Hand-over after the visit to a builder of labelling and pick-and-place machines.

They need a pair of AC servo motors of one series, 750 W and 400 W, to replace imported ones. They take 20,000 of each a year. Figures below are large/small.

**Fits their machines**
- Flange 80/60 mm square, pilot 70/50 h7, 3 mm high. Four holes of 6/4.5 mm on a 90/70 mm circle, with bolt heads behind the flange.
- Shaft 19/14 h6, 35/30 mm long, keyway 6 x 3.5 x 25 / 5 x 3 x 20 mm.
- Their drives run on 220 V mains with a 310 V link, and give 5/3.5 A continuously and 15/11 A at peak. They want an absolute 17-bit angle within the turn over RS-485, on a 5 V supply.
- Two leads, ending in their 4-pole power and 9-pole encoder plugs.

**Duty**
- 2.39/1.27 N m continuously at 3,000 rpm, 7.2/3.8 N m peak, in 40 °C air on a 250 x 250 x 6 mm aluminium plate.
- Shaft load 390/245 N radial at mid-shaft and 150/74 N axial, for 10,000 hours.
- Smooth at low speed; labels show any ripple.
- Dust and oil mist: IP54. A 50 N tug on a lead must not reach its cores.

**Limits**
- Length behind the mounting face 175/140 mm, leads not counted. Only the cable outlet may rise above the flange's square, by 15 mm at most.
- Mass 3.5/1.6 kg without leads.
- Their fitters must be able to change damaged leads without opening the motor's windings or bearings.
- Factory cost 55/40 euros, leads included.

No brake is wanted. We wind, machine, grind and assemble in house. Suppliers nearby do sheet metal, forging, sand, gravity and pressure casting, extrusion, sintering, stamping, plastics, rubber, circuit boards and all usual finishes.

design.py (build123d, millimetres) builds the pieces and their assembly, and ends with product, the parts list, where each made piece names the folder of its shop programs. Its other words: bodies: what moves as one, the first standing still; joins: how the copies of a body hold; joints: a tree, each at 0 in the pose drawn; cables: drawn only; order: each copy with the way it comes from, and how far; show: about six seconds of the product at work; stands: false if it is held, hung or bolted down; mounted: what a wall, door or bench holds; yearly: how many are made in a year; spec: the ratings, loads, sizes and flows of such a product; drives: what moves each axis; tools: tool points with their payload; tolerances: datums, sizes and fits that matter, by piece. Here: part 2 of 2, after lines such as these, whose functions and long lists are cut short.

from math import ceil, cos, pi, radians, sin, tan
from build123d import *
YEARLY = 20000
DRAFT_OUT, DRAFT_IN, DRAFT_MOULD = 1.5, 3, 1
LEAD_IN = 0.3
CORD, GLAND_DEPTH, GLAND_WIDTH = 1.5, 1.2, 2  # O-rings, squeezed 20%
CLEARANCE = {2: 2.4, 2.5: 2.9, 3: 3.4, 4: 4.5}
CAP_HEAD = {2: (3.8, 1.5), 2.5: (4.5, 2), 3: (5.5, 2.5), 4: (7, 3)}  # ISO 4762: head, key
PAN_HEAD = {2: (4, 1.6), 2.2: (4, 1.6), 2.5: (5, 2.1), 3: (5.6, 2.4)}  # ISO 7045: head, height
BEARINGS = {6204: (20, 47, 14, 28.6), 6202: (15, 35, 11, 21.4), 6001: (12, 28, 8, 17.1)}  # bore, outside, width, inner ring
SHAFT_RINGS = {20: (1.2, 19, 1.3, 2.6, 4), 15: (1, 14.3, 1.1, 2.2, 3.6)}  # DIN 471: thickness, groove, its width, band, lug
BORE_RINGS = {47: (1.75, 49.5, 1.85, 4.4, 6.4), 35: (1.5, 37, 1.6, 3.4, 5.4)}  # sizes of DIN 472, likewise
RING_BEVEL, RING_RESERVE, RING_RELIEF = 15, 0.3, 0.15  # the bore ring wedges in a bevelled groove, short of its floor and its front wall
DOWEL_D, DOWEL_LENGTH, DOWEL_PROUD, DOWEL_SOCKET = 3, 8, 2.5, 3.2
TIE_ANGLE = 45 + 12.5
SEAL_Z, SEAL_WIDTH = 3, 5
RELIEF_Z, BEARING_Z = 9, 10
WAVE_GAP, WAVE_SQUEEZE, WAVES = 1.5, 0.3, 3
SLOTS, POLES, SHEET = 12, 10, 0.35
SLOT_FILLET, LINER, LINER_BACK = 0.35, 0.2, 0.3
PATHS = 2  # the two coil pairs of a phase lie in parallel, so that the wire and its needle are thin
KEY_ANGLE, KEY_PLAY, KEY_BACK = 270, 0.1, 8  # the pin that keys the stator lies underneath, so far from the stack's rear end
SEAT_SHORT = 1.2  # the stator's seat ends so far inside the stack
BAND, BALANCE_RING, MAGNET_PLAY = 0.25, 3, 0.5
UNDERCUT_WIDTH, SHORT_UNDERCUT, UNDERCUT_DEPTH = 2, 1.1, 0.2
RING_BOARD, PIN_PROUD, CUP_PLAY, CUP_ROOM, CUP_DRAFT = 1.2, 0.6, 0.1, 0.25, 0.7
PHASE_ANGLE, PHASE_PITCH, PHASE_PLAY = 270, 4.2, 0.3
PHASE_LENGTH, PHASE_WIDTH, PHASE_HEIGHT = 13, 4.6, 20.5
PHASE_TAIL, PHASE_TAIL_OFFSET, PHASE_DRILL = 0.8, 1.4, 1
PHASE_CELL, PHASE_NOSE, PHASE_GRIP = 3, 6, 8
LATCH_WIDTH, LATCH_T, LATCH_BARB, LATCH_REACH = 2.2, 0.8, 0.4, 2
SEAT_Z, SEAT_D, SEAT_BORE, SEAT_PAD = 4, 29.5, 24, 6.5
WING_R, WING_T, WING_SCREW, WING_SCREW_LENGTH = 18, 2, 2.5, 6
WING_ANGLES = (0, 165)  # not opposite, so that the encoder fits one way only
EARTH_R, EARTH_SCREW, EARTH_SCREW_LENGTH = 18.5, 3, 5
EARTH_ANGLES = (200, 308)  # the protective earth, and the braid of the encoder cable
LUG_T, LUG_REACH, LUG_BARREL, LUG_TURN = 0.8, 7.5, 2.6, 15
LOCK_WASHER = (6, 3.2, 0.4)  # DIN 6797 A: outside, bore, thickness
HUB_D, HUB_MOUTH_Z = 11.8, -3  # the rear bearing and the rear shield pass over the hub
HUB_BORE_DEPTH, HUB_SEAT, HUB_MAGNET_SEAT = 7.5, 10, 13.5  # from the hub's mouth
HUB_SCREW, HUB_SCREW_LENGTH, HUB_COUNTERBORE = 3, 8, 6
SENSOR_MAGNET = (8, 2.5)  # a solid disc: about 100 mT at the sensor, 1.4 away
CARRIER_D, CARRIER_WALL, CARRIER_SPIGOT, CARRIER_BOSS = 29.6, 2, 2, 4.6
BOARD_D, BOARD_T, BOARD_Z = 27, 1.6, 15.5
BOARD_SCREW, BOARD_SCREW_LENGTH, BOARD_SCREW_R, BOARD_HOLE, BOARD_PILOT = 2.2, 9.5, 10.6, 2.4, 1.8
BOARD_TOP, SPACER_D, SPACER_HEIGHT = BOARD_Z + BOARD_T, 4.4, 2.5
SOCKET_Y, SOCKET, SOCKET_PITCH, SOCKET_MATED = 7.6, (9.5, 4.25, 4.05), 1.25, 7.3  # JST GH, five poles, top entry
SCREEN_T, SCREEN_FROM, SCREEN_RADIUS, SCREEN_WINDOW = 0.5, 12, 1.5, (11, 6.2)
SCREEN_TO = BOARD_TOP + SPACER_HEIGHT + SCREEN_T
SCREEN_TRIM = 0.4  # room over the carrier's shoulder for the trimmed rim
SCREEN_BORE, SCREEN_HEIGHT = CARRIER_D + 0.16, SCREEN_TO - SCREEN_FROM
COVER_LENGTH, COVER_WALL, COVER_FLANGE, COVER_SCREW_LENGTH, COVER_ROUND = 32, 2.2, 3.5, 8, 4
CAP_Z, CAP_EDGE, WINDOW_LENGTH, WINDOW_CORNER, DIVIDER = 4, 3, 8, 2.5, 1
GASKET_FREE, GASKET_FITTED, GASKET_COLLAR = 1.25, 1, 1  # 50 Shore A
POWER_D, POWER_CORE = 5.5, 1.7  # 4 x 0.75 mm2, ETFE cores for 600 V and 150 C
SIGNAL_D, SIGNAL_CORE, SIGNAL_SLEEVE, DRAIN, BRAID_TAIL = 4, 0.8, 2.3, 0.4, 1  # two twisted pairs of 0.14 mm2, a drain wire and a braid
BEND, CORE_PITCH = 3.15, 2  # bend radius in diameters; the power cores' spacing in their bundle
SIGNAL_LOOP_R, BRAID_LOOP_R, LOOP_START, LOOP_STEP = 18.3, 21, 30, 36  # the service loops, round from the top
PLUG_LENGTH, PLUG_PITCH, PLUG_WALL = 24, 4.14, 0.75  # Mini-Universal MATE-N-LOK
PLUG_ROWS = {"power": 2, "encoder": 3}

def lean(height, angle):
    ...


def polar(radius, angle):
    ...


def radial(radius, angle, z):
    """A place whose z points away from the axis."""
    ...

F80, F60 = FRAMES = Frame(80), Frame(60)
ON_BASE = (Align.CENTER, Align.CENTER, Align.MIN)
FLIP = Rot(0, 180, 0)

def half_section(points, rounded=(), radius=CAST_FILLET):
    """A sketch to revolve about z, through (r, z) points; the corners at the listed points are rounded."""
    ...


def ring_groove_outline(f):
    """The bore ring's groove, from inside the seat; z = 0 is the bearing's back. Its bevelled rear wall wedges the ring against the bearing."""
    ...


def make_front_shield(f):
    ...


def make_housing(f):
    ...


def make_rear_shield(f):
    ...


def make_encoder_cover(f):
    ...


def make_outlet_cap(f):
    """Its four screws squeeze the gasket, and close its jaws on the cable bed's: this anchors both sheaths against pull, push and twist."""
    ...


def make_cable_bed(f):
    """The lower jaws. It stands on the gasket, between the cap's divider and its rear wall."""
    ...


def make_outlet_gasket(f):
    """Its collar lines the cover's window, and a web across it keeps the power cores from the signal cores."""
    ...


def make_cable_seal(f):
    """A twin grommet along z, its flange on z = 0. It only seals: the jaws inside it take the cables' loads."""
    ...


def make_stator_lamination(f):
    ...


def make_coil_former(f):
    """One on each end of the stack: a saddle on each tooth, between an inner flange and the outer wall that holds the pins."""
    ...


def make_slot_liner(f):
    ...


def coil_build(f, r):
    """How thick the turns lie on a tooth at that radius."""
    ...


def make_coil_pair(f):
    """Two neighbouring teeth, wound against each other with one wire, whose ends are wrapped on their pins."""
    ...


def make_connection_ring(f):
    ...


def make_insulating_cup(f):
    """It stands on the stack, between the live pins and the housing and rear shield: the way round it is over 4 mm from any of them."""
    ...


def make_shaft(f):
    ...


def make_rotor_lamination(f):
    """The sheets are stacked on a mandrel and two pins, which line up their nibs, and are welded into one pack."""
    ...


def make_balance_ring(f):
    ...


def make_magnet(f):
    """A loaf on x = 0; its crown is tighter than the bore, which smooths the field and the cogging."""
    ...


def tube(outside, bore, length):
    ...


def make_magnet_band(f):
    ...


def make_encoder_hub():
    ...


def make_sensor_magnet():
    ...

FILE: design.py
def make_encoder_carrier():
    """z = 0 is the seat. It centres the board over the magnet, keeps the leads off the hub, and parts the board from the shield's heat."""
    r, ledge, step = CARRIER_D / 2, BOARD_Z - SEAT_Z, SCREEN_FROM - SEAT_Z - SCREEN_TRIM
    spigot, bore, inside = SEAT_BORE / 2 - 0.08, SEAT_BORE / 2 - CARRIER_WALL + 0.3, r - CARRIER_WALL
    with BuildPart() as carrier:
        revolve(half_section([
            (bore, -CARRIER_SPIGOT), (spigot - LEAD_IN, -CARRIER_SPIGOT), (spigot, LEAD_IN - CARRIER_SPIGOT), (spigot, 0), (r + 0.5, 0), (r + 0.5 - lean(step, DRAFT_MOULD), step),
            (r, step), (r, step + 2.5), (r - lean(ledge + BOARD_T - step, 2 * DRAFT_MOULD), ledge + BOARD_T), (BOARD_D / 2 + 0.15, ledge + BOARD_T), (BOARD_D / 2 + 0.1, ledge),
            (inside + lean(ledge, DRAFT_MOULD), ledge), (inside, WING_T), (bore, WING_T)]), Axis.Z)
        with BuildSketch():
            for angle in WING_ANGLES:
                with PolarLocations(0, 1, angle):
                    RectangleRounded(WING_R + SEAT_PAD / 2 - 0.25, SEAT_PAD, 2, align=(Align.MIN, Align.CENTER))
            Circle(r - 1, mode=Mode.SUBTRACT)
        extrude(amount=WING_T)
        with BuildSketch():
            with PolarLocations(BOARD_SCREW_R + 0.7, 2):
                RectangleRounded(CARRIER_BOSS + 1.4, CARRIER_BOSS, 1.6)
        extrude(amount=ledge, taper=DRAFT_MOULD)
        with BuildSketch(Plane.XY.offset(ledge)):
            with PolarLocations(BOARD_SCREW_R, 2):
                Circle(BOARD_PILOT / 2)
        extrude(amount=WING_T - ledge, taper=0.6 * DRAFT_MOULD, mode=Mode.SUBTRACT)
        with Locations(*[polar(WING_R, angle) for angle in WING_ANGLES]):
            Hole(CLEARANCE[WING_SCREW] / 2)
    return carrier.part


def make_encoder_board():
    with BuildPart() as board:
        Cylinder(BOARD_D / 2, BOARD_T, align=ON_BASE)
        with PolarLocations(BOARD_SCREW_R, 2):
            Hole(BOARD_HOLE / 2)
    return board.part


def screen_form(grow, depth=0):
    """The punch that the screen is drawn over, grown by so much."""
    corner = (SCREEN_BORE / 2 + grow, SCREEN_HEIGHT - SCREEN_T + grow)
    with BuildPart() as form:
        revolve(half_section([(0, -depth), (corner[0], -depth), corner, (0, corner[1])], [corner], SCREEN_RADIUS + grow), Axis.Z)
    return form.part


def make_encoder_screen():
    """A steel cup that keeps the phase leads' field off the sensor. The board's screws hold it on two earthed spacers, and the socket stands out through its window."""
    with BuildPart() as screen:
        add(screen_form(SCREEN_T))
        add(screen_form(0), mode=Mode.SUBTRACT)
        with BuildSketch(Plane.XY.offset(SCREEN_HEIGHT)):
            with Locations((0, SOCKET_Y)):
                RectangleRounded(*SCREEN_WINDOW, 1)
            with PolarLocations(BOARD_SCREW_R, 2):
                Circle(BOARD_HOLE / 2)
        extrude(amount=-SCREEN_T, mode=Mode.SUBTRACT)
    return screen.part




def make_cap_screw(d, length):
    head, key = CAP_HEAD[d]
    with BuildPart() as screw:
        Cylinder(head / 2, d, align=ON_BASE)
        chamfer(edges().sort_by(Axis.Z)[-1], d / 10)
        Cylinder(d / 2, length, align=(Align.CENTER, Align.CENTER, Align.MAX))
        chamfer(edges().sort_by(Axis.Z)[0], 0.12 * d)
        with BuildSketch(Plane.XY.offset(d)):
            RegularPolygon(key / 2, 6, major_radius=False)
        extrude(amount=-0.55 * d, mode=Mode.SUBTRACT)
        with Locations((0, 0, d)):  # the socket's countersunk mouth
            Cone(0.48 * key, 0.66 * key, 0.1 * key, align=(Align.CENTER, Align.CENTER, Align.MAX), mode=Mode.SUBTRACT)
    return screw.part


def make_pan_screw(d, length):
    head, height = PAN_HEAD[d]
    with BuildPart() as screw:
        Cylinder(head / 2, height, align=ON_BASE)
        fillet(edges().sort_by(Axis.Z)[-1], 0.55 * height)
        Cylinder(d / 2, length, align=(Align.CENTER, Align.CENTER, Align.MAX))
        chamfer(edges().sort_by(Axis.Z)[0], 0.12 * d)
        with BuildSketch(Plane.XY.offset(height)):
            Rectangle(d, d / 5)
            Rectangle(d / 5, d)
        extrude(amount=-0.6 * height, mode=Mode.SUBTRACT)
    return screw.part


def make_pin(d, length):
    with BuildPart() as pin:
        Cylinder(d / 2, length, align=ON_BASE)
        chamfer(edges().filter_by(GeomType.CIRCLE), 0.2)
    return pin.part


def make_terminal_pin(f):
    """Square wire: only its corners bite into the former's hole, and they keep the wrapped wire from slipping."""
    with BuildPart() as pin:
        with BuildSketch():
            Rectangle(f.pin_side, f.pin_side)
            Rectangle(f.pin_d, f.pin_d, rotation=45, mode=Mode.INTERSECT)
        extrude(amount=f.pin_length)
    return pin.part


def ball_track(number):
    """Radius of the balls' circle, and of a ball."""
    bore, outside, _, shoulder = BEARINGS[number]
    ball = 0.15 * (outside - bore)
    return shoulder / 2 + 0.65 * ball, ball


def make_inner_ring(number):
    bore, _, width, shoulder = BEARINGS[number]
    track, ball = ball_track(number)
    with BuildPart() as ring:
        add(tube(shoulder, bore, width))
        with Locations((0, 0, width / 2)):
            Torus(track, ball + 0.02, mode=Mode.SUBTRACT)
    return ring.part


def make_outer_ring(number):
    """With both seals, and the row of balls as one ring."""
    _, outside, width, shoulder = BEARINGS[number]
    with BuildPart() as ring:
        add(tube(outside, shoulder + 0.6, width))
        chamfer(edges().filter_by(GeomType.CIRCLE).sort_by(SortBy.RADIUS)[-2:], 0.3)
        with Locations((0, 0, width / 2)):
            Torus(*ball_track(number))
    return ring.part


def retaining_ring(sizes, way):
    """An open ring with two eyes, as it sits in its groove; way is 1 on a shaft and -1 in a bore."""
    thickness, groove_d, _, band, lug = sizes
    r = groove_d / 2
    with BuildPart() as ring:
        with BuildSketch():
            Circle(max(r, r + way * band))
            Circle(min(r, r + way * band), mode=Mode.SUBTRACT)
            with PolarLocations(r + way * (lug / 2 + 0.05), 2, 90 - 50 * lug / r, 200 * lug / r):
                Circle(lug / 2)
                Circle(lug / 4, mode=Mode.SUBTRACT)
            Rectangle(lug / 2, groove_d, align=(Align.CENTER, Align.MIN), mode=Mode.SUBTRACT)
        extrude(amount=thickness)
    return ring.part


def make_shaft_ring(f):
    return retaining_ring(SHAFT_RINGS[f.journal_d], 1)


def make_bore_ring(f):
    """Bevelled: it springs out along the groove's slope until the bearing has no end play."""
    thickness, groove_d, *others = BORE_RINGS[f.front_seat_d]
    *_, outer, inner = ring_groove_outline(f)
    with BuildPart() as ring:
        add(retaining_ring((thickness, groove_d - 2 * RING_RESERVE, *others), -1))
        revolve(half_section([inner, outer, (outer[0], thickness + 1), (inner[0], thickness + 1)]), Axis.Z, mode=Mode.SUBTRACT)
    return ring.part


def make_wave_washer(f):
    """Drawn a little into the bearing that it presses, not at its free height."""
    rise = (WAVE_GAP + WAVE_SQUEEZE - f.wave_strip) / 2
    with BuildPart() as washer:
        rims = [Edge.make_spline([Vector(*polar(d / 2, a), rise * (1 + cos(radians(WAVES * a)))) for a in range(0, 360, 10)], periodic=True) for d in (f.wave_bore, f.rear_seat_d - 1)]
        extrude(Face.make_surface_from_curves(*rims), f.wave_strip, dir=(0, 0, 1))
    return washer.part


def make_lip_seal(f):
    """Its closed face is outward; the lip is drawn into the shaft."""
    r, shaft, w = f.seal_d / 2 + 0.1, f.journal_d / 2, SEAL_WIDTH
    with BuildPart() as seal:
        revolve(half_section([(shaft + 0.3, 0), (r - 0.4, 0), (r, 0.4), (r, w - 0.8), (r - 0.4, w), (r - 1.4, w), (r - 1.4, 1.3), (shaft + 1.5, 1.3),
                              (shaft + 1.5, w - 0.8), (shaft + 0.6, w - 0.8), (shaft - 0.2, w - 1.7), (shaft + 0.3, 1.3)]), Axis.Z)
    return seal.part


def make_o_ring(bore):
    with BuildPart() as ring:
        Torus((bore + CORD) / 2, CORD / 2)
    return ring.part


def phase_cells(play=0):
    """The three cells of the phase socket; the first is square, which keys the plug."""
    with BuildSketch() as cells:
        with GridLocations(0, PHASE_PITCH, 1, 3):
            Circle((PHASE_CELL - play) / 2)
        with Locations((0, -PHASE_PITCH)):
            RectangleRounded(PHASE_CELL - play, PHASE_CELL - play, 0.8)
    return cells.sketch


def make_phase_socket():
    """A raised header on z = 0, with three solder tails and a catch in each end; its contacts are left out."""
    with BuildPart() as socket:
        with BuildSketch():
            SlotOverall(PHASE_LENGTH, PHASE_WIDTH, rotation=90)
        extrude(amount=PHASE_HEIGHT)
        chamfer(edges().group_by(Axis.Z)[-1], LEAD_IN)
        extrude(Pos(0, 0, PHASE_HEIGHT) * phase_cells(), -PHASE_NOSE, mode=Mode.SUBTRACT)
        with Locations((0, 0, PHASE_HEIGHT - LATCH_REACH)):
            with GridLocations(0, PHASE_LENGTH, 1, 2):
                Box(PHASE_WIDTH, 2 * LATCH_BARB + 0.2, LATCH_REACH, align=(Align.CENTER, Align.CENTER, Align.MAX), mode=Mode.SUBTRACT)
        with Locations((PHASE_TAIL_OFFSET, 0)):
            with GridLocations(0, PHASE_PITCH, 1, 3):
                Cylinder(PHASE_TAIL / 2, RING_BOARD + PIN_PROUD, align=(Align.CENTER, Align.CENTER, Align.MAX))
    return socket.part


def make_phase_plug():
    """z = 0 is the socket's top. A finger and thumb press the tops of its two latches."""
    end = PHASE_LENGTH / 2
    arm, hook = end + LATCH_BARB, end - LATCH_BARB
    latch = [(end - 1, 3), (arm, 3), (arm, -LATCH_REACH), (hook, -LATCH_REACH), (hook, -LATCH_REACH - 0.3), (arm, -LATCH_REACH - 1.4),
             (arm + LATCH_T, -LATCH_REACH - 1.4), (arm + LATCH_T, PHASE_GRIP), (arm, PHASE_GRIP), (arm, 4), (end - 1, 4)]
    with BuildPart() as plug:
        with BuildSketch():
            SlotOverall(PHASE_LENGTH, PHASE_WIDTH, rotation=90)
        extrude(amount=PHASE_GRIP)
        extrude(phase_cells(0.1), 0.2 - PHASE_NOSE)
        with BuildSketch(Plane.YZ):
            Polygon(*latch, align=None)
            mirror(about=Plane.YZ)
        extrude(amount=LATCH_WIDTH / 2, both=True)
    return plug.part


def make_earth_lug():
    """A ring terminal; its crimped barrel points to +y."""
    with BuildPart() as lug:
        with BuildSketch():
            Circle(2.8)
            Rectangle(LUG_BARREL - 0.6, LUG_REACH - 1, align=(Align.CENTER, Align.MIN))
            Circle(EARTH_SCREW / 2 + 0.1, mode=Mode.SUBTRACT)
        extrude(amount=LUG_T)
        with BuildSketch(Plane.XZ.offset(-LUG_REACH)):
            with Locations((0, LUG_BARREL / 2 + 0.1)):
                Circle(LUG_BARREL / 2)
                Circle(0.6, mode=Mode.SUBTRACT)
        extrude(amount=LUG_REACH / 2)
    return lug.part


def make_lock_washer():
    outside, bore, thickness = LOCK_WASHER
    with BuildPart() as washer:
        add(tube(outside, bore, thickness))
        with PolarLocations(outside / 2, 6):
            Box(1.2, 1.2, 4 * thickness, mode=Mode.SUBTRACT)
    return washer.part


def make_plug(rows):
    """A square housing of rows x rows contacts along z, with its latch on top and one keyed corner."""
    side = rows * PLUG_PITCH + 2 * PLUG_WALL
    with BuildPart() as plug:
        Box(side, side, PLUG_LENGTH / 2, align=ON_BASE)
        with BuildSketch(Plane.XY.offset(PLUG_LENGTH / 2)):
            with GridLocations(PLUG_PITCH, PLUG_PITCH, rows, rows):
                Rectangle(PLUG_PITCH - 0.6, PLUG_PITCH - 0.6)
            chamfer(vertices().sort_by_distance((side, side, 0))[0], 1)
        extrude(amount=PLUG_LENGTH / 2)
        with Locations((0, 0, PLUG_LENGTH)):
            with GridLocations(PLUG_PITCH, PLUG_PITCH, rows, rows):
                Hole(1, PLUG_LENGTH / 2)
        with BuildSketch(Plane.YZ):
            with Locations((side / 2, 4)):
                Polygon((2.6, 0), (2.6, 16), (1, 14), (1.6, 14), (1.6, 7), (0, 7), (0, 5), (1.6, 5), (1.6, 0), align=None)
        extrude(amount=2, both=True)
    return plug.part


def make_encoder_socket():
    """JST BM05B-GHS-TBT, its mouth toward +z."""
    width, length, height = SOCKET
    with BuildPart() as socket:
        Box(width, length, height, align=ON_BASE)
        with Locations((0, 0, SOCKET_MATED - 5.7)):
            Box(width - 2, length - 1.4, height, align=ON_BASE, mode=Mode.SUBTRACT)
    return socket.part


def make_encoder_plug():
    """JST GHR-05V-S, as it sits in the socket, with the pad of its latch."""
    width, length, height = SOCKET
    with BuildPart() as plug:
        with Locations((0, 0, SOCKET_MATED)):
            Box(width - 2, length - 1.4, 5.7, align=(Align.CENTER, Align.CENTER, Align.MAX))
            Box(3, length / 2 + 0.6, SOCKET_MATED - height - 0.5, align=(Align.CENTER, Align.MIN, Align.MAX))
    return plug.part


# ---------------------------------------------------------------- places


def stack(f):
    return [f.at(f.stack_z + k * SHEET) for k in range(f.sheets)]


def tie_screws(f):
    return [f.at(f.counterbore_depth, *polar(f.tie_circle / 2, TIE_ANGLE + 90 * k)) * FLIP for k in range(4)]


def earth_places(f, height):
    return [place * Rot(0, 0, LUG_TURN) for place in f.turned(f.length + SEAT_Z + height, EARTH_R, EARTH_ANGLES)]


def seal_place(f):
    return f.at(f.length + CAP_Z + f.cap_length - 0.2, 0, f.cable_y)


def phase_place(f, height):
    return f.turned(f.ring_top + height, f.phase_r, [PHASE_ANGLE])[0]


def plug_centre(f, which):
    side = PLUG_ROWS[which] * PLUG_PITCH + 2 * PLUG_WALL
    return Vector(8 if which == "power" else 22, (side - f.side) / 2, f.length + COVER_LENGTH + 55)


def plug_place(f, which):
    return f.place * Pos(plug_centre(f, which))


def copies(piece, places):
    return [place * piece for place in places]


if __name__ == "__main__":
    inner, outer = ({number: make(number) for number in BEARINGS} for make in (make_inner_ring, make_outer_ring))
    assembly = Compound(children=[
        F80.at(0) * make_front_shield(F80),  # Front shield 80
        F80.at(F80.flange_t) * make_housing(F80),  # Housing 80
        F80.at(F80.joint_z) * make_rear_shield(F80),  # Rear shield 80
        F80.at(F80.length) * make_encoder_cover(F80),  # Encoder cover 80
        F80.on_pad(GASKET_FITTED) * make_outlet_cap(F80),  # Outlet cap 80
        F80.on_pad(0) * make_outlet_gasket(F80),  # Outlet gasket 80
        F80.on_pad(GASKET_FITTED) * make_cable_bed(F80),  # Cable bed 80
        seal_place(F80) * make_cable_seal(F80),  # Cable seal 80
        *copies(make_stator_lamination(F80), stack(F80)),  # Stator lamination 80
        *copies(make_coil_former(F80), [F80.at(F80.stack_z) * FLIP, F80.at(F80.stack_end)]),  # Coil former 80
        *copies(make_slot_liner(F80), F80.around(F80.stack_z - F80.former_t, 0, SLOTS, 180 / SLOTS)),  # Slot liner 80
        *copies(make_terminal_pin(F80), F80.around(F80.pin_z, F80.pin_r, SLOTS, 90)),  # Terminal pin 80
        *copies(make_coil_pair(F80), F80.around(F80.stack_z, 0, SLOTS // 2, 90)),  # Coil pair 80
        F80.at(F80.ring_z) * make_connection_ring(F80),  # Connection ring 80
        F80.at(F80.stack_end) * make_insulating_cup(F80),  # Insulating cup 80
        F80.place * radial(F80.key_pin_r, KEY_ANGLE, F80.key_pin_z) * make_pin(F80.key_pin_d, F80.key_pin_length),  # Stator pin 80
        F80.at(0) * make_shaft(F80),  # Shaft 80
        *copies(make_rotor_lamination(F80), stack(F80)),  # Rotor lamination 80
        *copies(make_balance_ring(F80), [F80.at(F80.stack_z - BALANCE_RING), F80.at(F80.stack_end)]),  # Balance ring 80
        *copies(make_magnet(F80), F80.around(F80.stack_z, F80.flat_r, POLES)),  # Magnet 80
        F80.at(F80.stack_z) * make_magnet_band(F80),  # Magnet band 80
        F80.at(BEARING_Z) * inner[F80.front_bearing],  # Front bearing inner 80
        F80.at(BEARING_Z) * outer[F80.front_bearing],  # Front bearing outer 80
        F80.at(F80.rear_bearing_z) * inner[F80.rear_bearing],  # Rear bearing inner 80
        F80.at(F80.rear_bearing_z) * outer[F80.rear_bearing],  # Rear bearing outer 80
        F80.at(BEARING_Z) * FLIP * make_shaft_ring(F80),  # Shaft ring 80
        F80.at(F80.collar_z) * make_bore_ring(F80),  # Bore ring 80
        F80.at(F80.wave_z - WAVE_SQUEEZE) * make_wave_washer(F80),  # Wave washer 80
        F80.at(SEAL_Z) * make_lip_seal(F80),  # Lip seal 80
        F80.at(F80.flange_t + F80.spigot / 2) * make_o_ring(F80.front_bore - 2 * GLAND_DEPTH),  # Front O-ring 80
        F80.at(F80.joint_z - F80.spigot / 2) * make_o_ring(F80.rear_bore - 2 * GLAND_DEPTH),  # Rear O-ring 80
        F80.at(F80.length + GLAND_DEPTH / 2) * make_o_ring(F80.cover_bore),  # Cover O-ring 80
        *copies(make_cap_screw(F80.tie_d, F80.tie_length), tie_screws(F80)),  # Tie screw 80
        *copies(make_cap_screw(F80.tie_d, F80.rear_screw_length), F80.around(F80.length, F80.tie_circle / 2, 4, TIE_ANGLE)),  # Rear screw 80
        *copies(make_cap_screw(F80.cover_screw, COVER_SCREW_LENGTH), F80.around(F80.length + COVER_FLANGE, F80.cover_circle / 2, 4, 45)),  # Cover screw 80
        *copies(make_pan_screw(F80.cap_screw, F80.cap_screw_length), [F80.on_pad(GASKET_FITTED + F80.foot_t, *at) for at in F80.cap_screws]),  # Outlet screw 80

        F60.at(0) * make_front_shield(F60),  # Front shield 60
        F60.at(F60.flange_t) * make_housing(F60),  # Housing 60
        F60.at(F60.joint_z) * make_rear_shield(F60),  # Rear shield 60
        F60.at(F60.length) * make_encoder_cover(F60),  # Encoder cover 60
        F60.on_pad(GASKET_FITTED) * make_outlet_cap(F60),  # Outlet cap 60
        F60.on_pad(0) * make_outlet_gasket(F60),  # Outlet gasket 60
        F60.on_pad(GASKET_FITTED) * make_cable_bed(F60),  # Cable bed 60
        seal_place(F60) * make_cable_seal(F60),  # Cable seal 60
        *copies(make_stator_lamination(F60), stack(F60)),  # Stator lamination 60
        *copies(make_coil_former(F60), [F60.at(F60.stack_z) * FLIP, F60.at(F60.stack_end)]),  # Coil former 60
        *copies(make_slot_liner(F60), F60.around(F60.stack_z - F60.former_t, 0, SLOTS, 180 / SLOTS)),  # Slot liner 60
        *copies(make_terminal_pin(F60), F60.around(F60.pin_z, F60.pin_r, SLOTS, 90)),  # Terminal pin 60
        *copies(make_coil_pair(F60), F60.around(F60.stack_z, 0, SLOTS // 2, 90)),  # Coil pair 60
        F60.at(F60.ring_z) * make_connection_ring(F60),  # Connection ring 60
        F60.at(F60.stack_end) * make_insulating_cup(F60),  # Insulating cup 60
        F60.place * radial(F60.key_pin_r, KEY_ANGLE, F60.key_pin_z) * make_pin(F60.key_pin_d, F60.key_pin_length),  # Stator pin 60
        F60.at(0) * make_shaft(F60),  # Shaft 60
        *copies(make_rotor_lamination(F60), stack(F60)),  # Rotor lamination 60
        *copies(make_balance_ring(F60), [F60.at(F60.stack_z - BALANCE_RING), F60.at(F60.stack_end)]),  # Balance ring 60
        *copies(make_magnet(F60), F60.around(F60.stack_z, F60.flat_r, POLES)),  # Magnet 60
        F60.at(F60.stack_z) * make_magnet_band(F60),  # Magnet band 60
        F60.at(BEARING_Z) * inner[F60.front_bearing],  # Front bearing inner 60
        F60.at(BEARING_Z) * outer[F60.front_bearing],  # Front bearing outer 60
        F60.at(F60.rear_bearing_z) * inner[F60.rear_bearing],  # Rear bearing inner 60
        F60.at(F60.rear_bearing_z) * outer[F60.rear_bearing],  # Rear bearing outer 60
        F60.at(BEARING_Z) * FLIP * make_shaft_ring(F60),  # Shaft ring 60
        F60.at(F60.collar_z) * make_bore_ring(F60),  # Bore ring 60
        F60.at(F60.wave_z - WAVE_SQUEEZE) * make_wave_washer(F60),  # Wave washer 60
        F60.at(SEAL_Z) * make_lip_seal(F60),  # Lip seal 60
        F60.at(F60.flange_t + F60.spigot / 2) * make_o_ring(F60.front_bore - 2 * GLAND_DEPTH),  # Front O-ring 60
        F60.at(F60.joint_z - F60.spigot / 2) * make_o_ring(F60.rear_bore - 2 * GLAND_DEPTH),  # Rear O-ring 60
        F60.at(F60.length + GLAND_DEPTH / 2) * make_o_ring(F60.cover_bore),  # Cover O-ring 60
        *copies(make_cap_screw(F60.tie_d, F60.tie_length), tie_screws(F60)),  # Tie screw 60
        *copies(make_cap_screw(F60.tie_d, F60.rear_screw_length), F60.around(F60.length, F60.tie_circle / 2, 4, TIE_ANGLE)),  # Rear screw 60
        *copies(make_cap_screw(F60.cover_screw, COVER_SCREW_LENGTH), F60.around(F60.length + COVER_FLANGE, F60.cover_circle / 2, 4, 45)),  # Cover screw 60
        *copies(make_pan_screw(F60.cap_screw, F60.cap_screw_length), [F60.on_pad(GASKET_FITTED + F60.foot_t, *at) for at in F60.cap_screws]),  # Outlet screw 60

        *copies(make_pin(DOWEL_D, DOWEL_LENGTH), [f.at(z, *f.dowel_at) for f in FRAMES for z in (f.joint_z + DOWEL_PROUD - DOWEL_LENGTH, f.flange_t - DOWEL_PROUD)]),  # Dowel
        *copies(make_encoder_hub(), [f.at(f.length + HUB_MOUTH_Z) for f in FRAMES]),  # Encoder hub
        *copies(make_sensor_magnet(), [f.at(f.length + HUB_MOUTH_Z + HUB_MAGNET_SEAT) for f in FRAMES]),  # Sensor magnet
        *copies(make_cap_screw(HUB_SCREW, HUB_SCREW_LENGTH), [f.at(f.length + HUB_MOUTH_Z + HUB_SEAT) for f in FRAMES]),  # Hub screw
        *copies(make_encoder_carrier(), [f.at(f.length + SEAT_Z) for f in FRAMES]),  # Encoder carrier
        *copies(make_cap_screw(WING_SCREW, WING_SCREW_LENGTH), [p for f in FRAMES for p in f.turned(f.length + SEAT_Z + WING_T, WING_R, WING_ANGLES)]),  # Wing screw
        *copies(make_encoder_board(), [f.at(f.length + BOARD_Z) for f in FRAMES]),  # Encoder board
        *copies(make_pan_screw(BOARD_SCREW, BOARD_SCREW_LENGTH), [p for f in FRAMES for p in f.around(f.length + SCREEN_TO, BOARD_SCREW_R, 2)]),  # Board screw
        *copies(tube(SPACER_D, BOARD_HOLE, SPACER_HEIGHT), [p for f in FRAMES for p in f.around(f.length + BOARD_TOP, BOARD_SCREW_R, 2)]),  # Board spacer
        *copies(make_encoder_socket(), [f.at(f.length + BOARD_TOP, 0, SOCKET_Y) for f in FRAMES]),  # Board socket
        *copies(make_encoder_plug(), [f.at(f.length + BOARD_TOP, 0, SOCKET_Y) for f in FRAMES]),  # Board plug
        *copies(make_encoder_screen(), [f.at(f.length + SCREEN_FROM) for f in FRAMES]),  # Encoder screen
        *copies(make_earth_lug(), [p for f in FRAMES for p in earth_places(f, 0)]),  # Earth lug
        *copies(make_lock_washer(), [p for f in FRAMES for p in earth_places(f, LUG_T)]),  # Earth washer
        *copies(make_pan_screw(EARTH_SCREW, EARTH_SCREW_LENGTH), [p for f in FRAMES for p in earth_places(f, LUG_T + LOCK_WASHER[2])]),  # Earth screw
        *copies(make_phase_socket(), [phase_place(f, 0) for f in FRAMES]),  # Phase socket
        *copies(make_phase_plug(), [phase_place(f, PHASE_HEIGHT) for f in FRAMES]),  # Phase plug
        *copies(make_plug(PLUG_ROWS["power"]), [plug_place(f, "power") for f in FRAMES]),  # Power plug
        *copies(make_plug(PLUG_ROWS["encoder"]), [plug_place(f, "encoder") for f in FRAMES]),  # Encoder plug
    ])


# ---------------------------------------------------------------- product

REAR, FRONT, UP, DOWN = [0, 1, 0], [0, -1, 0], [0, 0, 1], [0, 0, -1]
COPPER = 8.9e-3  # grams a cubic millimetre


def turn_length(f):
    build = coil_build(f, (f.coil_from + f.coil_to) / 2)
    return 2 * (f.stack + 2 * f.former_t + f.tooth) + pi * build


def made(name, material, finish, f=None, **more):
    name = f"{name} {f.side}" if f else name
    return {name: {"folder": name.lower().replace(" ", "_"), "material": material, "finish": finish, **more}}

def frame_pieces(f):
    wire = 2 * f.turns * turn_length(f) * pi * f.wire_d ** 2 / 4 * COPPER
    rubber = {"material": "rubber NBR", "finish": "black rubber"}
    spring = {"material": "spring steel", "finish": "blackened steel", "flexible": True}
    bought = {
        "Coil pair": {"bought": f"enamelled copper wire {f.wire_d} mm class F, 2 x {f.turns} turns, stator winding {f.amps / PATHS:g} A", "material": "copper", "finish": "copper", "grams": round(wire)},
        "Slot liner": {"bought": f"aramid-polyester slot insulation NMN {LINER} mm class F, creased, {f.stack + 2 * f.former_t:g} long", "material": "PET", "finish": "white plastic", "flexible": True},
        "Terminal pin": {"bought": f"tinned brass solder pin, square wire {f.pin_side} x {f.pin_length}", "material": "brass C260", "finish": "tin"},
        "Magnet": {"bought": f"NdFeB N42SH loaf magnet {f.magnet_width} x {f.magnet_t} x {f.magnet_length:g}", "material": "NdFeB", "finish": "nickel", "grams": 11 if f is F80 else 5},
        "Magnet band": {"bought": f"resin-impregnated glass fibre banding tape {BAND} mm", "material": "glass fibre", "finish": "#d9d2a0 plastic", "grams": 4 if f is F80 else 2},
        "Front bearing inner": {"bought": f"BEARING {f.front_bearing}"},
        "Front bearing outer": {"bought": f"BEARING {f.front_bearing}"},
        "Rear bearing inner": {"bought": f"BEARING {f.rear_bearing}"},
        "Rear bearing outer": {"bought": f"BEARING {f.rear_bearing}"},
        "Shaft ring": {"bought": f"retaining ring (circlip) DIN 471 {f.journal_d} x {SHAFT_RINGS[f.journal_d][0]}", **spring},
        "Bore ring": {"bought": f"bevelled retaining ring (circlip) for bores {f.front_seat_d} x {BORE_RINGS[f.front_seat_d][0]}, {RING_BEVEL} degrees", **spring},
        "Wave washer": {"bought": f"bearing preload wave washer {f.rear_seat_d - 1} x {f.wave_bore} x {f.wave_strip}, free height {f.wave_free}", **spring},
        "Lip seal": {"bought": f"radial shaft seal DIN 3760 A {f.journal_d} x {f.seal_d} x {SEAL_WIDTH} NBR", **rubber, "finish": "dark grey rubber"},
        "Front O-ring": {"bought": f"ORING {f.front_bore - 2 * GLAND_DEPTH:g}x{CORD}", **rubber},
        "Rear O-ring": {"bought": f"ORING {f.rear_bore - 2 * GLAND_DEPTH:g}x{CORD}", **rubber},
        "Cover O-ring": {"bought": f"ORING {f.cover_bore}x{CORD}", **rubber},
        "Stator pin": {"bought": f"ISO2338 {f.key_pin_d}x{f.key_pin_length}"},
        "Tie screw": {"bought": f"ISO4762 M{f.tie_d}x{f.tie_length}", "finish": "zinc steel"},
        "Rear screw": {"bought": f"ISO4762 M{f.tie_d}x{f.rear_screw_length}", "finish": "blackened steel"},
        "Cover screw": {"bought": f"ISO4762 M{f.cover_screw}x{COVER_SCREW_LENGTH}", "finish": "blackened steel"},
        "Outlet screw": {"bought": f"ISO7045 M{f.cap_screw}x{f.cap_screw_length}", "finish": "blackened steel"},
    }
    return {
        **made("Front shield", "aluminium A380", "aluminium", f, inside="dark grey paint"),  # all cast faces are painted, and the turned ones left bright
        **made("Housing", "aluminium 6063-T6", "black anodise", f),
        **made("Rear shield", "aluminium A380", "black paint", f),
        **made("Encoder cover", "aluminium A380", "black paint", f),
        **made("Outlet cap", "PA6-GF30 V0", "black plastic", f),
        **made("Cable bed", "PA6-GF30 V0", "black plastic", f),
        **made("Outlet gasket", "rubber NBR", "black rubber", f),
        **made("Cable seal", "rubber NBR", "black rubber", f),
        **made("Stator lamination", "electrical steel M270-35A", "steel", f),
        **made("Coil former", "PBT-GF30 V0", "#e6dcc0 plastic", f),
        **made("Connection ring", "FR4", "green", f),
        **made("Insulating cup", "PBT-GF30 V0", "#e6dcc0 plastic", f),
        **made("Shaft", "steel C45", "steel", f),
        **made("Rotor lamination", "electrical steel M270-35A", "steel", f),
        **made("Balance ring", "aluminium 6061-T6", "aluminium", f),
        **{f"{name} {f.side}": entry for name, entry in bought.items()},
    }


SHARED_PIECES = {
    **made("Encoder hub", "brass C360", "brass"),
    **made("Encoder carrier", "PBT-GF30", "black plastic"),
    **made("Encoder board", "FR4", "green"),
    **made("Encoder screen", "steel DC01", "zinc steel"),
    "Dowel": {"bought": f"ISO2338 {DOWEL_D}x{DOWEL_LENGTH}"},
    "Sensor magnet": {"bought": "NdFeB N35SH disc magnet {} x {}, diametral".format(*SENSOR_MAGNET), "material": "NdFeB", "finish": "nickel", "grams": 1},
    "Hub screw": {"bought": f"ISO4762 M{HUB_SCREW}x{HUB_SCREW_LENGTH}", "material": "stainless steel 316", "finish": "stainless steel"},
    "Wing screw": {"bought": f"ISO4762 M{WING_SCREW}x{WING_SCREW_LENGTH}"},
    "Board screw": {"bought": f"TAPPING {BOARD_SCREW}x{BOARD_SCREW_LENGTH}"},
    "Earth screw": {"bought": f"ISO7045 M{EARTH_SCREW}x{EARTH_SCREW_LENGTH}"},
    "Earth washer": {"bought": f"toothed lock washer DIN 6797 A {LOCK_WASHER[1]}", "material": "spring steel", "finish": "zinc steel"},
    "Earth lug": {"bought": f"crimp ring terminal M{EARTH_SCREW}, protective earth", "material": "copper", "finish": "tin"},
    "Board spacer": {"bought": f"tinned solder-on spacer {SPACER_D} x {BOARD_HOLE} x {SPACER_HEIGHT}", "material": "brass C360", "finish": "tin"},
    "Board socket": {"bought": "JST BM05B-GHS-TBT keyed socket, 5 poles, 1 A, 105 C", "material": "PA6-GF30", "finish": "#e6dcc0 plastic"},
    "Board plug": {"bought": "JST GHR-05V-S keyed plug, 5 poles, 1 A, 105 C", "material": "PBT-GF30", "finish": "white plastic"},
    "Phase socket": {"bought": f"raised keyed wire-to-board socket, 3 poles, pitch {PHASE_PITCH}, 600 V 13 A, 125 C", "material": "PA6-GF30 V0", "finish": "black plastic", "grams": 2},
    "Phase plug": {"bought": f"keyed latching plug, 3 poles, pitch {PHASE_PITCH}, 600 V 13 A, 125 C", "material": "PA6-GF30 V0", "finish": "white plastic", "grams": 1},
    "Power plug": {"bought": "Mini-Universal MATE-N-LOK 172167-1 keyed plug, 4 poles, 600 V 9 A", "material": "PA6", "finish": "white plastic", "grams": 3},
    "Encoder plug": {"bought": "Mini-Universal MATE-N-LOK 172169-1 keyed plug, 9 poles, 5 V signal and screen", "material": "PA6", "finish": "white plastic", "grams": 5},
}


def names(f, piece, count=1):
    """The copies of a piece that belong to this motor."""
    if piece in SHARED_PIECES:
        return [f"{piece}-{FRAMES.index(f) * count + k + 1}" for k in range(count)]
    return [f"{piece} {f.side}-{k + 1}" for k in range(count)]


def one(f, piece):
    return names(f, piece)[0]


def rotor(f):
    single = ("Shaft", "Magnet band", "Front bearing inner", "Rear bearing inner", "Shaft ring", "Encoder hub", "Sensor magnet", "Hub screw")
    return [*(one(f, piece) for piece in single), *names(f, "Rotor lamination", f.sheets), *names(f, "Balance ring", 2), *names(f, "Magnet", POLES)]


def joins(f):
    stator, core = names(f, "Stator lamination", f.sheets), names(f, "Rotor lamination", f.sheets)
    formers, pins, coils = names(f, "Coil former", 2), names(f, "Terminal pin", SLOTS), names(f, "Coil pair", SLOTS // 2)
    pairs = [("Front bearing inner", "Shaft", "press"), ("Rear bearing inner", "Shaft", "press"), ("Shaft ring", "Shaft", "snap"), ("Bore ring", "Front shield", "snap"),
             ("Front bearing outer", "Front shield", "glue"),  # retaining compound, against creep in the warm seat
             ("Lip seal", "Front shield", "press"), ("Stator pin", "Housing", "press"), ("Cable seal", "Outlet cap", "press"),
             ("Phase socket", "Connection ring", "solder"), ("Phase plug", "Phase socket", "snap"), ("Insulating cup", "Connection ring", "glue"),
             ("Sensor magnet", "Encoder hub", "glue"), ("Board socket", "Encoder board", "solder"),
             ("Board plug", "Board socket", "press")]  # it also latches
    # The hub locks on its taper under the hub screw, and every machine screw goes in with threadlocker
    return [
        *([a, b, "weld"] for a, b in zip(stator, stator[1:])),  # three laser seams down the stack
        *([a, b, "weld"] for a, b in zip(core, core[1:])),  # five laser seams, down every other nib
        *([sheet, one(f, "Housing"), "press"] for sheet in stator[ceil(SHORT_UNDERCUT / SHEET):-ceil(SEAT_SHORT / SHEET)]),  # shrunk in; the end sheets lie in the undercut and the lead-in
        *([copy, one(f, "Shaft"), "press"] for copy in core + names(f, "Balance ring", 2)),  # the core is pressed on warm, as one pack; the rings are shrunk on
        *([spacer, one(f, "Encoder board"), "solder"] for spacer in names(f, "Board spacer", 2)),
        *([magnet, other, "glue"] for magnet in names(f, "Magnet", POLES) for other in (one(f, "Magnet band"), one(f, "Balance ring"))),  # their main bond is to the flats of all the core's sheets
        *([dowel, one(f, "Housing"), "press"] for dowel in names(f, "Dowel", 2)),
        *([pin, formers[1], "press"] for pin in pins),
        *([pin, one(f, "Connection ring"), "solder"] for pin in pins),
        *([pin, coils[k // 2], "solder"] for k, pin in enumerate(pins)),
        *([coil, former, "tie"] for coil in coils for former in formers),  # wound on, then the whole stator is impregnated with resin
        *([one(f, a), one(f, b), how] for a, b, how in pairs),
    ]


def order(f):
    put = lambda piece, way, travel, count=1: {"put": names(f, piece, count), "from": way, "travel": travel}
    each = lambda copies, way, travel: [{"put": [copy], "from": way, "travel": travel} for copy in copies]
    group = lambda name, *steps: {"group": f"{name} {f.side}", "steps": list(steps)}
    fit = lambda name, way, travel: {"put": [f"@{name} {f.side}"], "from": way, "travel": travel}
    wound = lambda copies: [{"put": [copy], "in_place": "wound"} for copy in copies]
    stator, formers, rings, dowels = names(f, "Stator lamination", f.sheets), names(f, "Coil former", 2), names(f, "Balance ring", 2), names(f, "Dowel", 2)
    core = names(f, "Rotor lamination", f.sheets)
    bearing = lambda end, way, travel: {"put": [one(f, f"{end} bearing inner"), one(f, f"{end} bearing outer")], "from": way, "travel": travel}
    magnets = [{"put": [magnet], "from": list((f.place * Rot(0, 0, k * 360 / POLES)).x_axis.direction), "travel": 10} for k, magnet in enumerate(names(f, "Magnet", POLES))]
    return [
        group("ring", {"put": names(f, "Connection ring")}, put("Phase socket", REAR, 10)),
        group("stator", {"put": stator[:1]}, *each(stator[1:], REAR, 5), *each(formers[:1], FRONT, 10), *each(formers[1:], REAR, 10),
              put("Slot liner", REAR, f.stack + 15, SLOTS), put("Terminal pin", REAR, 15, SLOTS), *wound(names(f, "Coil pair", SLOTS // 2)),
              fit("ring", REAR, 10), put("Insulating cup", REAR, 35)),
        group("core", {"put": core[:1]}, *each(core[1:], REAR, 5)),
        group("rotor", {"put": names(f, "Shaft")}, *each(rings[:1], REAR, f.length - 15), fit("core", REAR, f.length - 15), *each(rings[1:], REAR, f.length - 15), *magnets,
              *wound(names(f, "Magnet band")), bearing("Rear", REAR, 35)),
        group("drive end", {"put": names(f, "Front shield")}, bearing("Front", REAR, 25), put("Bore ring", REAR, 10), put("Front O-ring", REAR, 20),
              fit("rotor", REAR, 70), put("Shaft ring", FRONT, 50), put("Lip seal", FRONT, 50)),
        group("rear end", {"put": names(f, "Rear shield")}, put("Rear O-ring", FRONT, 15), put("Wave washer", FRONT, 20)),
        group("encoder board", {"put": names(f, "Encoder board")}, put("Board socket", REAR, 5), put("Board spacer", REAR, 5, 2)),
        group("encoder", {"put": names(f, "Encoder carrier")}, fit("encoder board", REAR, 10), put("Encoder screen", REAR, 15), put("Board screw", REAR, 15, 2)),
        # The cover is wired on the bench: the cables go through seal, gasket and window and are clamped, and then get their plugs and lugs.
        group("outlet", {"put": names(f, "Outlet cap")}, put("Cable seal", REAR, 10), put("Cable bed", DOWN, 15)),
        group("cover", {"put": names(f, "Encoder cover")}, put("Outlet gasket", UP, 15), fit("outlet", UP, 15), put("Outlet screw", UP, 25, 4)),
        group("case", {"put": names(f, "Housing")}, put("Stator pin", DOWN, 10)),
        # No lead hangs on the motor until it is closed and has its encoder.
        fit("case", UP, f.side), fit("stator", REAR, f.length), *each(dowels[:1], REAR, 15), *each(dowels[1:], FRONT, 15), fit("rear end", REAR, 30), put("Rear screw", REAR, 25, 4),
        fit("drive end", FRONT, f.length + 15), put("Tie screw", FRONT, 25, 4),
        put("Encoder hub", REAR, 15), put("Hub screw", REAR, 20), put("Sensor magnet", REAR, 10), fit("encoder", REAR, 20), put("Wing screw", REAR, 25, 2), put("Cover O-ring", REAR, 30),
        # One hand holds the wired cover aside on its service loops, and the other screws on its two lugs and pushes in its two plugs.
        put("Earth lug", REAR, 25, 2), put("Earth washer", REAR, 25, 2), put("Earth screw", REAR, 25, 2), put("Phase plug", REAR, 20), put("Board plug", REAR, 10),
        fit("cover", REAR, 35), put("Cover screw", REAR, 35, 4),
        put("Power plug", UP, 20), put("Encoder plug", UP, 20),
    ]


def cable(f, d, finish, *corners):
    """A cable on straight legs between corners, which are given from the rear shield's back; it bends round each at BEND diameters."""
    corners, radius = [(f.at(f.length) * Pos(corner)).position for corner in corners], BEND * d
    ways = [(b - a).normalized() for a, b in zip(corners, corners[1:])]
    points = [(corners[0], ways[0])]
    for corner, before, after in zip(corners[1:], ways, ways[1:]):
        turn, inward = before.get_angle(after), (after - before * after.dot(before)).normalized()
        centre, steps = corner - before * lean(radius, turn / 2) + inward * radius, ceil(turn / 31)
        for c, s in (polar(1, turn * k / steps) for k in range(steps + 1)):
            points.append((centre + (before * s - inward * c) * radius, before * c + inward * s))
    return {"d": d, "finish": finish, "through": [["frame", list(at), list(way)] for at, way in (*points, (corners[-1], ways[-1]))]}


def service_loop(f, x, y, z, r, levels):
    """From a sheath's end forward to z, down through the window, and round the encoder on the side of x, with a corner at each level."""
    side = 1 if x > 0 else -1
    across, up = polar(1, 90 - side * LOOP_START)
    corners = [polar(r / cos(radians(LOOP_STEP / 2)), 90 - side * (LOOP_START + (k + 0.5) * LOOP_STEP)) for k in range(len(levels))]
    return [(x, y, CAP_Z + f.sheath_end), (x, y, z), (x, (r - x * across) / up, z), *((*corner, level) for corner, level in zip(corners, levels))]


def lug_barrel(angle, ahead=0):
    """The mouth of a lug's barrel, or a place so far ahead of it."""
    return (Rot(0, 0, angle) * Pos(EARTH_R, 0, SEAT_Z) * Rot(0, 0, LUG_TURN) * Pos(0, LUG_REACH + ahead, LUG_BARREL / 2 + 0.1)).position


def sheaths(f):
    """From the jaws out through the seal, and down to the plugs."""
    wires = []
    for which, (x, d) in zip(PLUG_ROWS, f.cables):
        plug, z = plug_centre(f, which) - Vector(0, 0, f.length), COVER_LENGTH + BEND * POWER_D - 4
        wires.append(cable(f, d, "black rubber", (-x, f.cable_y, CAP_Z + f.sheath_end), (-x, f.cable_y, z), (plug.X, plug.Y, z), plug))
    return wires


def power_cores(f):
    """Round the encoder's -x side: three to the phase plug, and the earth core to its lug."""
    half, bend, x = CORE_PITCH / 2, BEND * POWER_CORE + 0.1, -f.cables[0][0]
    plug_z = f.ring_top + PHASE_HEIGHT + PHASE_GRIP - f.length
    wires = []
    for pole, (outer, upper), colour in zip((-1, 0, 1, None), ((1, 1), (-1, -1), (1, -1), (-1, 1)), ("black", "white", "red", "#9acd32")):
        low, high = CAP_Z + f.sheath_end - bend - half - upper * half, plug_z + bend + half - upper * half
        loop = service_loop(f, x - outer * half, f.cable_y + upper * half, low, f.phase_r + outer * half, (low, (low + high) / 2, high))
        if pole is None:
            turn = lug_barrel(EARTH_ANGLES[0], bend)
            ends = [(turn.X, turn.Y, high), turn, lug_barrel(EARTH_ANGLES[0])]
        else:
            at = Vector(f.phase_r, pole * PHASE_PITCH).rotate(Axis.Z, PHASE_ANGLE)
            past = [(*polar(f.phase_r + CORE_PITCH, PHASE_ANGLE - 27 + 9 * pole), high)] if outer > 0 else []
            ends = [*past, (at.X, at.Y, high), (at.X, at.Y, plug_z)]
        wires.append(cable(f, POWER_CORE, f"{colour} plastic", *loop, *ends))
    return wires


def signal_cores(f):
    """Round the encoder's +x side: the pairs and the drain wire in a sleeve, from the sheath to the board's plug, and the braid's tail to its lug."""
    x, half, plug_z = -f.cables[1][0], SIGNAL_CORE / 2, BOARD_TOP + SOCKET_MATED
    low, high = CAP_Z + f.sheath_end - BEND * SIGNAL_SLEEVE - 0.05, plug_z + BEND * SIGNAL_CORE + half + 0.1
    wires = [cable(f, SIGNAL_SLEEVE, "grey plastic", *service_loop(f, x - 0.45, f.cable_y, low, SIGNAL_LOOP_R, (low, (low + high) / 2, high)), (0, -14, high), (0, -2, high))]
    for pole, (across, up), d, finish in ((-2, (-1, -1), SIGNAL_CORE, "red plastic"), (-1, (-1, 1), SIGNAL_CORE, "black plastic"), (0, (0, 0), DRAIN, "tin"),
                                          (1, (1, 1), SIGNAL_CORE, "blue plastic"), (2, (1, -1), SIGNAL_CORE, "purple plastic")):
        start, end, z = across * half, pole * SOCKET_PITCH, high + up * half
        fan = [(start, -1, z), (end, 4, z)] if pole else []
        wires.append(cable(f, d, finish, (start, -2, z), *fan, (end, SOCKET_Y, z), (end, SOCKET_Y, plug_z)))
    loop = service_loop(f, x + 1.3, f.cable_y, low, BRAID_LOOP_R, (low, low + 6))
    return [*wires, cable(f, BRAID_TAIL, "yellow plastic", *loop, (*polar(EARTH_R + 1, -8), low + 6), lug_barrel(EARTH_ANGLES[1], BEND * BRAID_TAIL), lug_barrel(EARTH_ANGLES[1]))]


def tip(f):
    return list(f.at(-f.shaft_length).position)


product = {
    "name": "AC servo motors, 80 and 60 frame",
    "yearly": YEARLY,
    "pieces": {**frame_pieces(F80), **frame_pieces(F60), **SHARED_PIECES},
    "bodies": {"frame": [one(F80, "Housing")], **{f"rotor {f.side}": rotor(f) for f in FRAMES}},
    "joins": [*joins(F80), *joins(F60)],
    "joints": [{"name": f"shaft {f.side}", "type": "hinge", "on": "frame", "moves": f"rotor {f.side}", "at": list(f.at(0).position), "axis": FRONT} for f in FRAMES],
    # Twelve slots, ten poles, in star, magnets at 100 C: 0.63 N m an ampere and 115 V at 3,000 rpm (80 frame), 0.48 N m and 89 V (60 frame).
    # A phase has 0.72 and 1.7 ohm, and the windings lose 34 and 40 W cold: on a 250 x 250 x 6 plate at 40 C the frame stays near 95 C, the winding under 135 C.
    "drives": [{"joint": f"shaft {f.side}", "by": [one(f, "Coil pair"), one(f, "Magnet")], "rated": f.rated_nm, "peak": f.peak_nm, "speed": 3000 * 6, "brake": False} for f in FRAMES],
    "tools": [{"on": one(f, "Shaft"), "at": tip(f), "payload_kg": round(f.radial_n / 9.81)} for f in FRAMES],  # the rated radial load, which holds at mid-shaft
    # Supply, for each motor from its own drive in the cabinet (220 V AC in, 310 V link; it holds the fuses, the overload trip and the stop circuit):
    #   U, V, W   PWM, 4 A rated and 12.5 A peak (60 frame: 2.8 and 9.2 A), 0.75 mm2: power plug, power cable, phase plug and socket, connection ring, pins, coils, star point
    #   earth     0.75 mm2: power plug, green-yellow core, its own lug and screw on the rear shield
    #   5 V, 0 V  0.1 A: encoder plug, encoder cable, board plug, encoder board (suppressor, 3.3 V regulator, angle sensor, controller)
    #   SD+, SD-  RS-485, 2.5 Mbit/s, the 17-bit angle and an overheat flag: a twisted pair of the same cable, to the drive's feedback input
    #   FG        encoder plug's pole 9, braid, the second lug on the rear shield; and by the drain wire to the board plug, the spacers and the encoder screen
    # Mains and signal are kept apart by the cap's divider, the gasket's web, the signal cores' sleeve, and their ways round opposite sides of the encoder.
    # Each is one length of cable: its sheath is drawn from the jaws to the plug, and its cores inside the motor
    "cables": [wire for f in FRAMES for wire in (*sheaths(f), *power_cores(f), *signal_cores(f))],
    "order": [*order(F80), *order(F60)],
    "show": [{"move": {"shaft 80": 90, "shaft 60": -90}, "seconds": 0.8}, {"move": {"shaft 80": 180, "shaft 60": -180}, "seconds": 0.8},
             {"move": {"shaft 80": 1440, "shaft 60": -1440}, "seconds": 2.4}, {"move": {"shaft 80": 0, "shaft 60": 0}, "seconds": 2}],
    "tolerances": {f"Housing {f.side}": {"general": "ISO 2768-mK", "features": [{"at": [0, 0, f.stack_z - f.flange_t + f.stack / 2], "d": f.stator_d, "size": "H6"}]} for f in FRAMES},  # the stator's seat
    "stands": False,
    "mounted": [one(f, "Front shield") for f in FRAMES],  # in use, each flange is bolted to its machine
    "spec": {
        "grams": 3000 + 1300,  # estimates for the 80 and the 60 frame
        "volts": 220, "watts": F80.watts + F60.watts, "ip": 54,  # the drives' mains, and the output of both shafts together
        "mates": [[one(f, "Front shield"), f"PCD {f.bolt_circle}"] for f in FRAMES],
        "loads": [load for f in FRAMES for load in (
            {"on": one(f, "Shaft"), "newtons": f.radial_n, "way": [0, 0, -1], "at": list(f.at(-f.shaft_length / 2).position)},
            {"on": one(f, "Shaft"), "newtons": f.axial_n, "way": REAR, "at": tip(f)},
            {"joint": f"shaft {f.side}", "newton_metres": f.peak_nm})],
    },
}
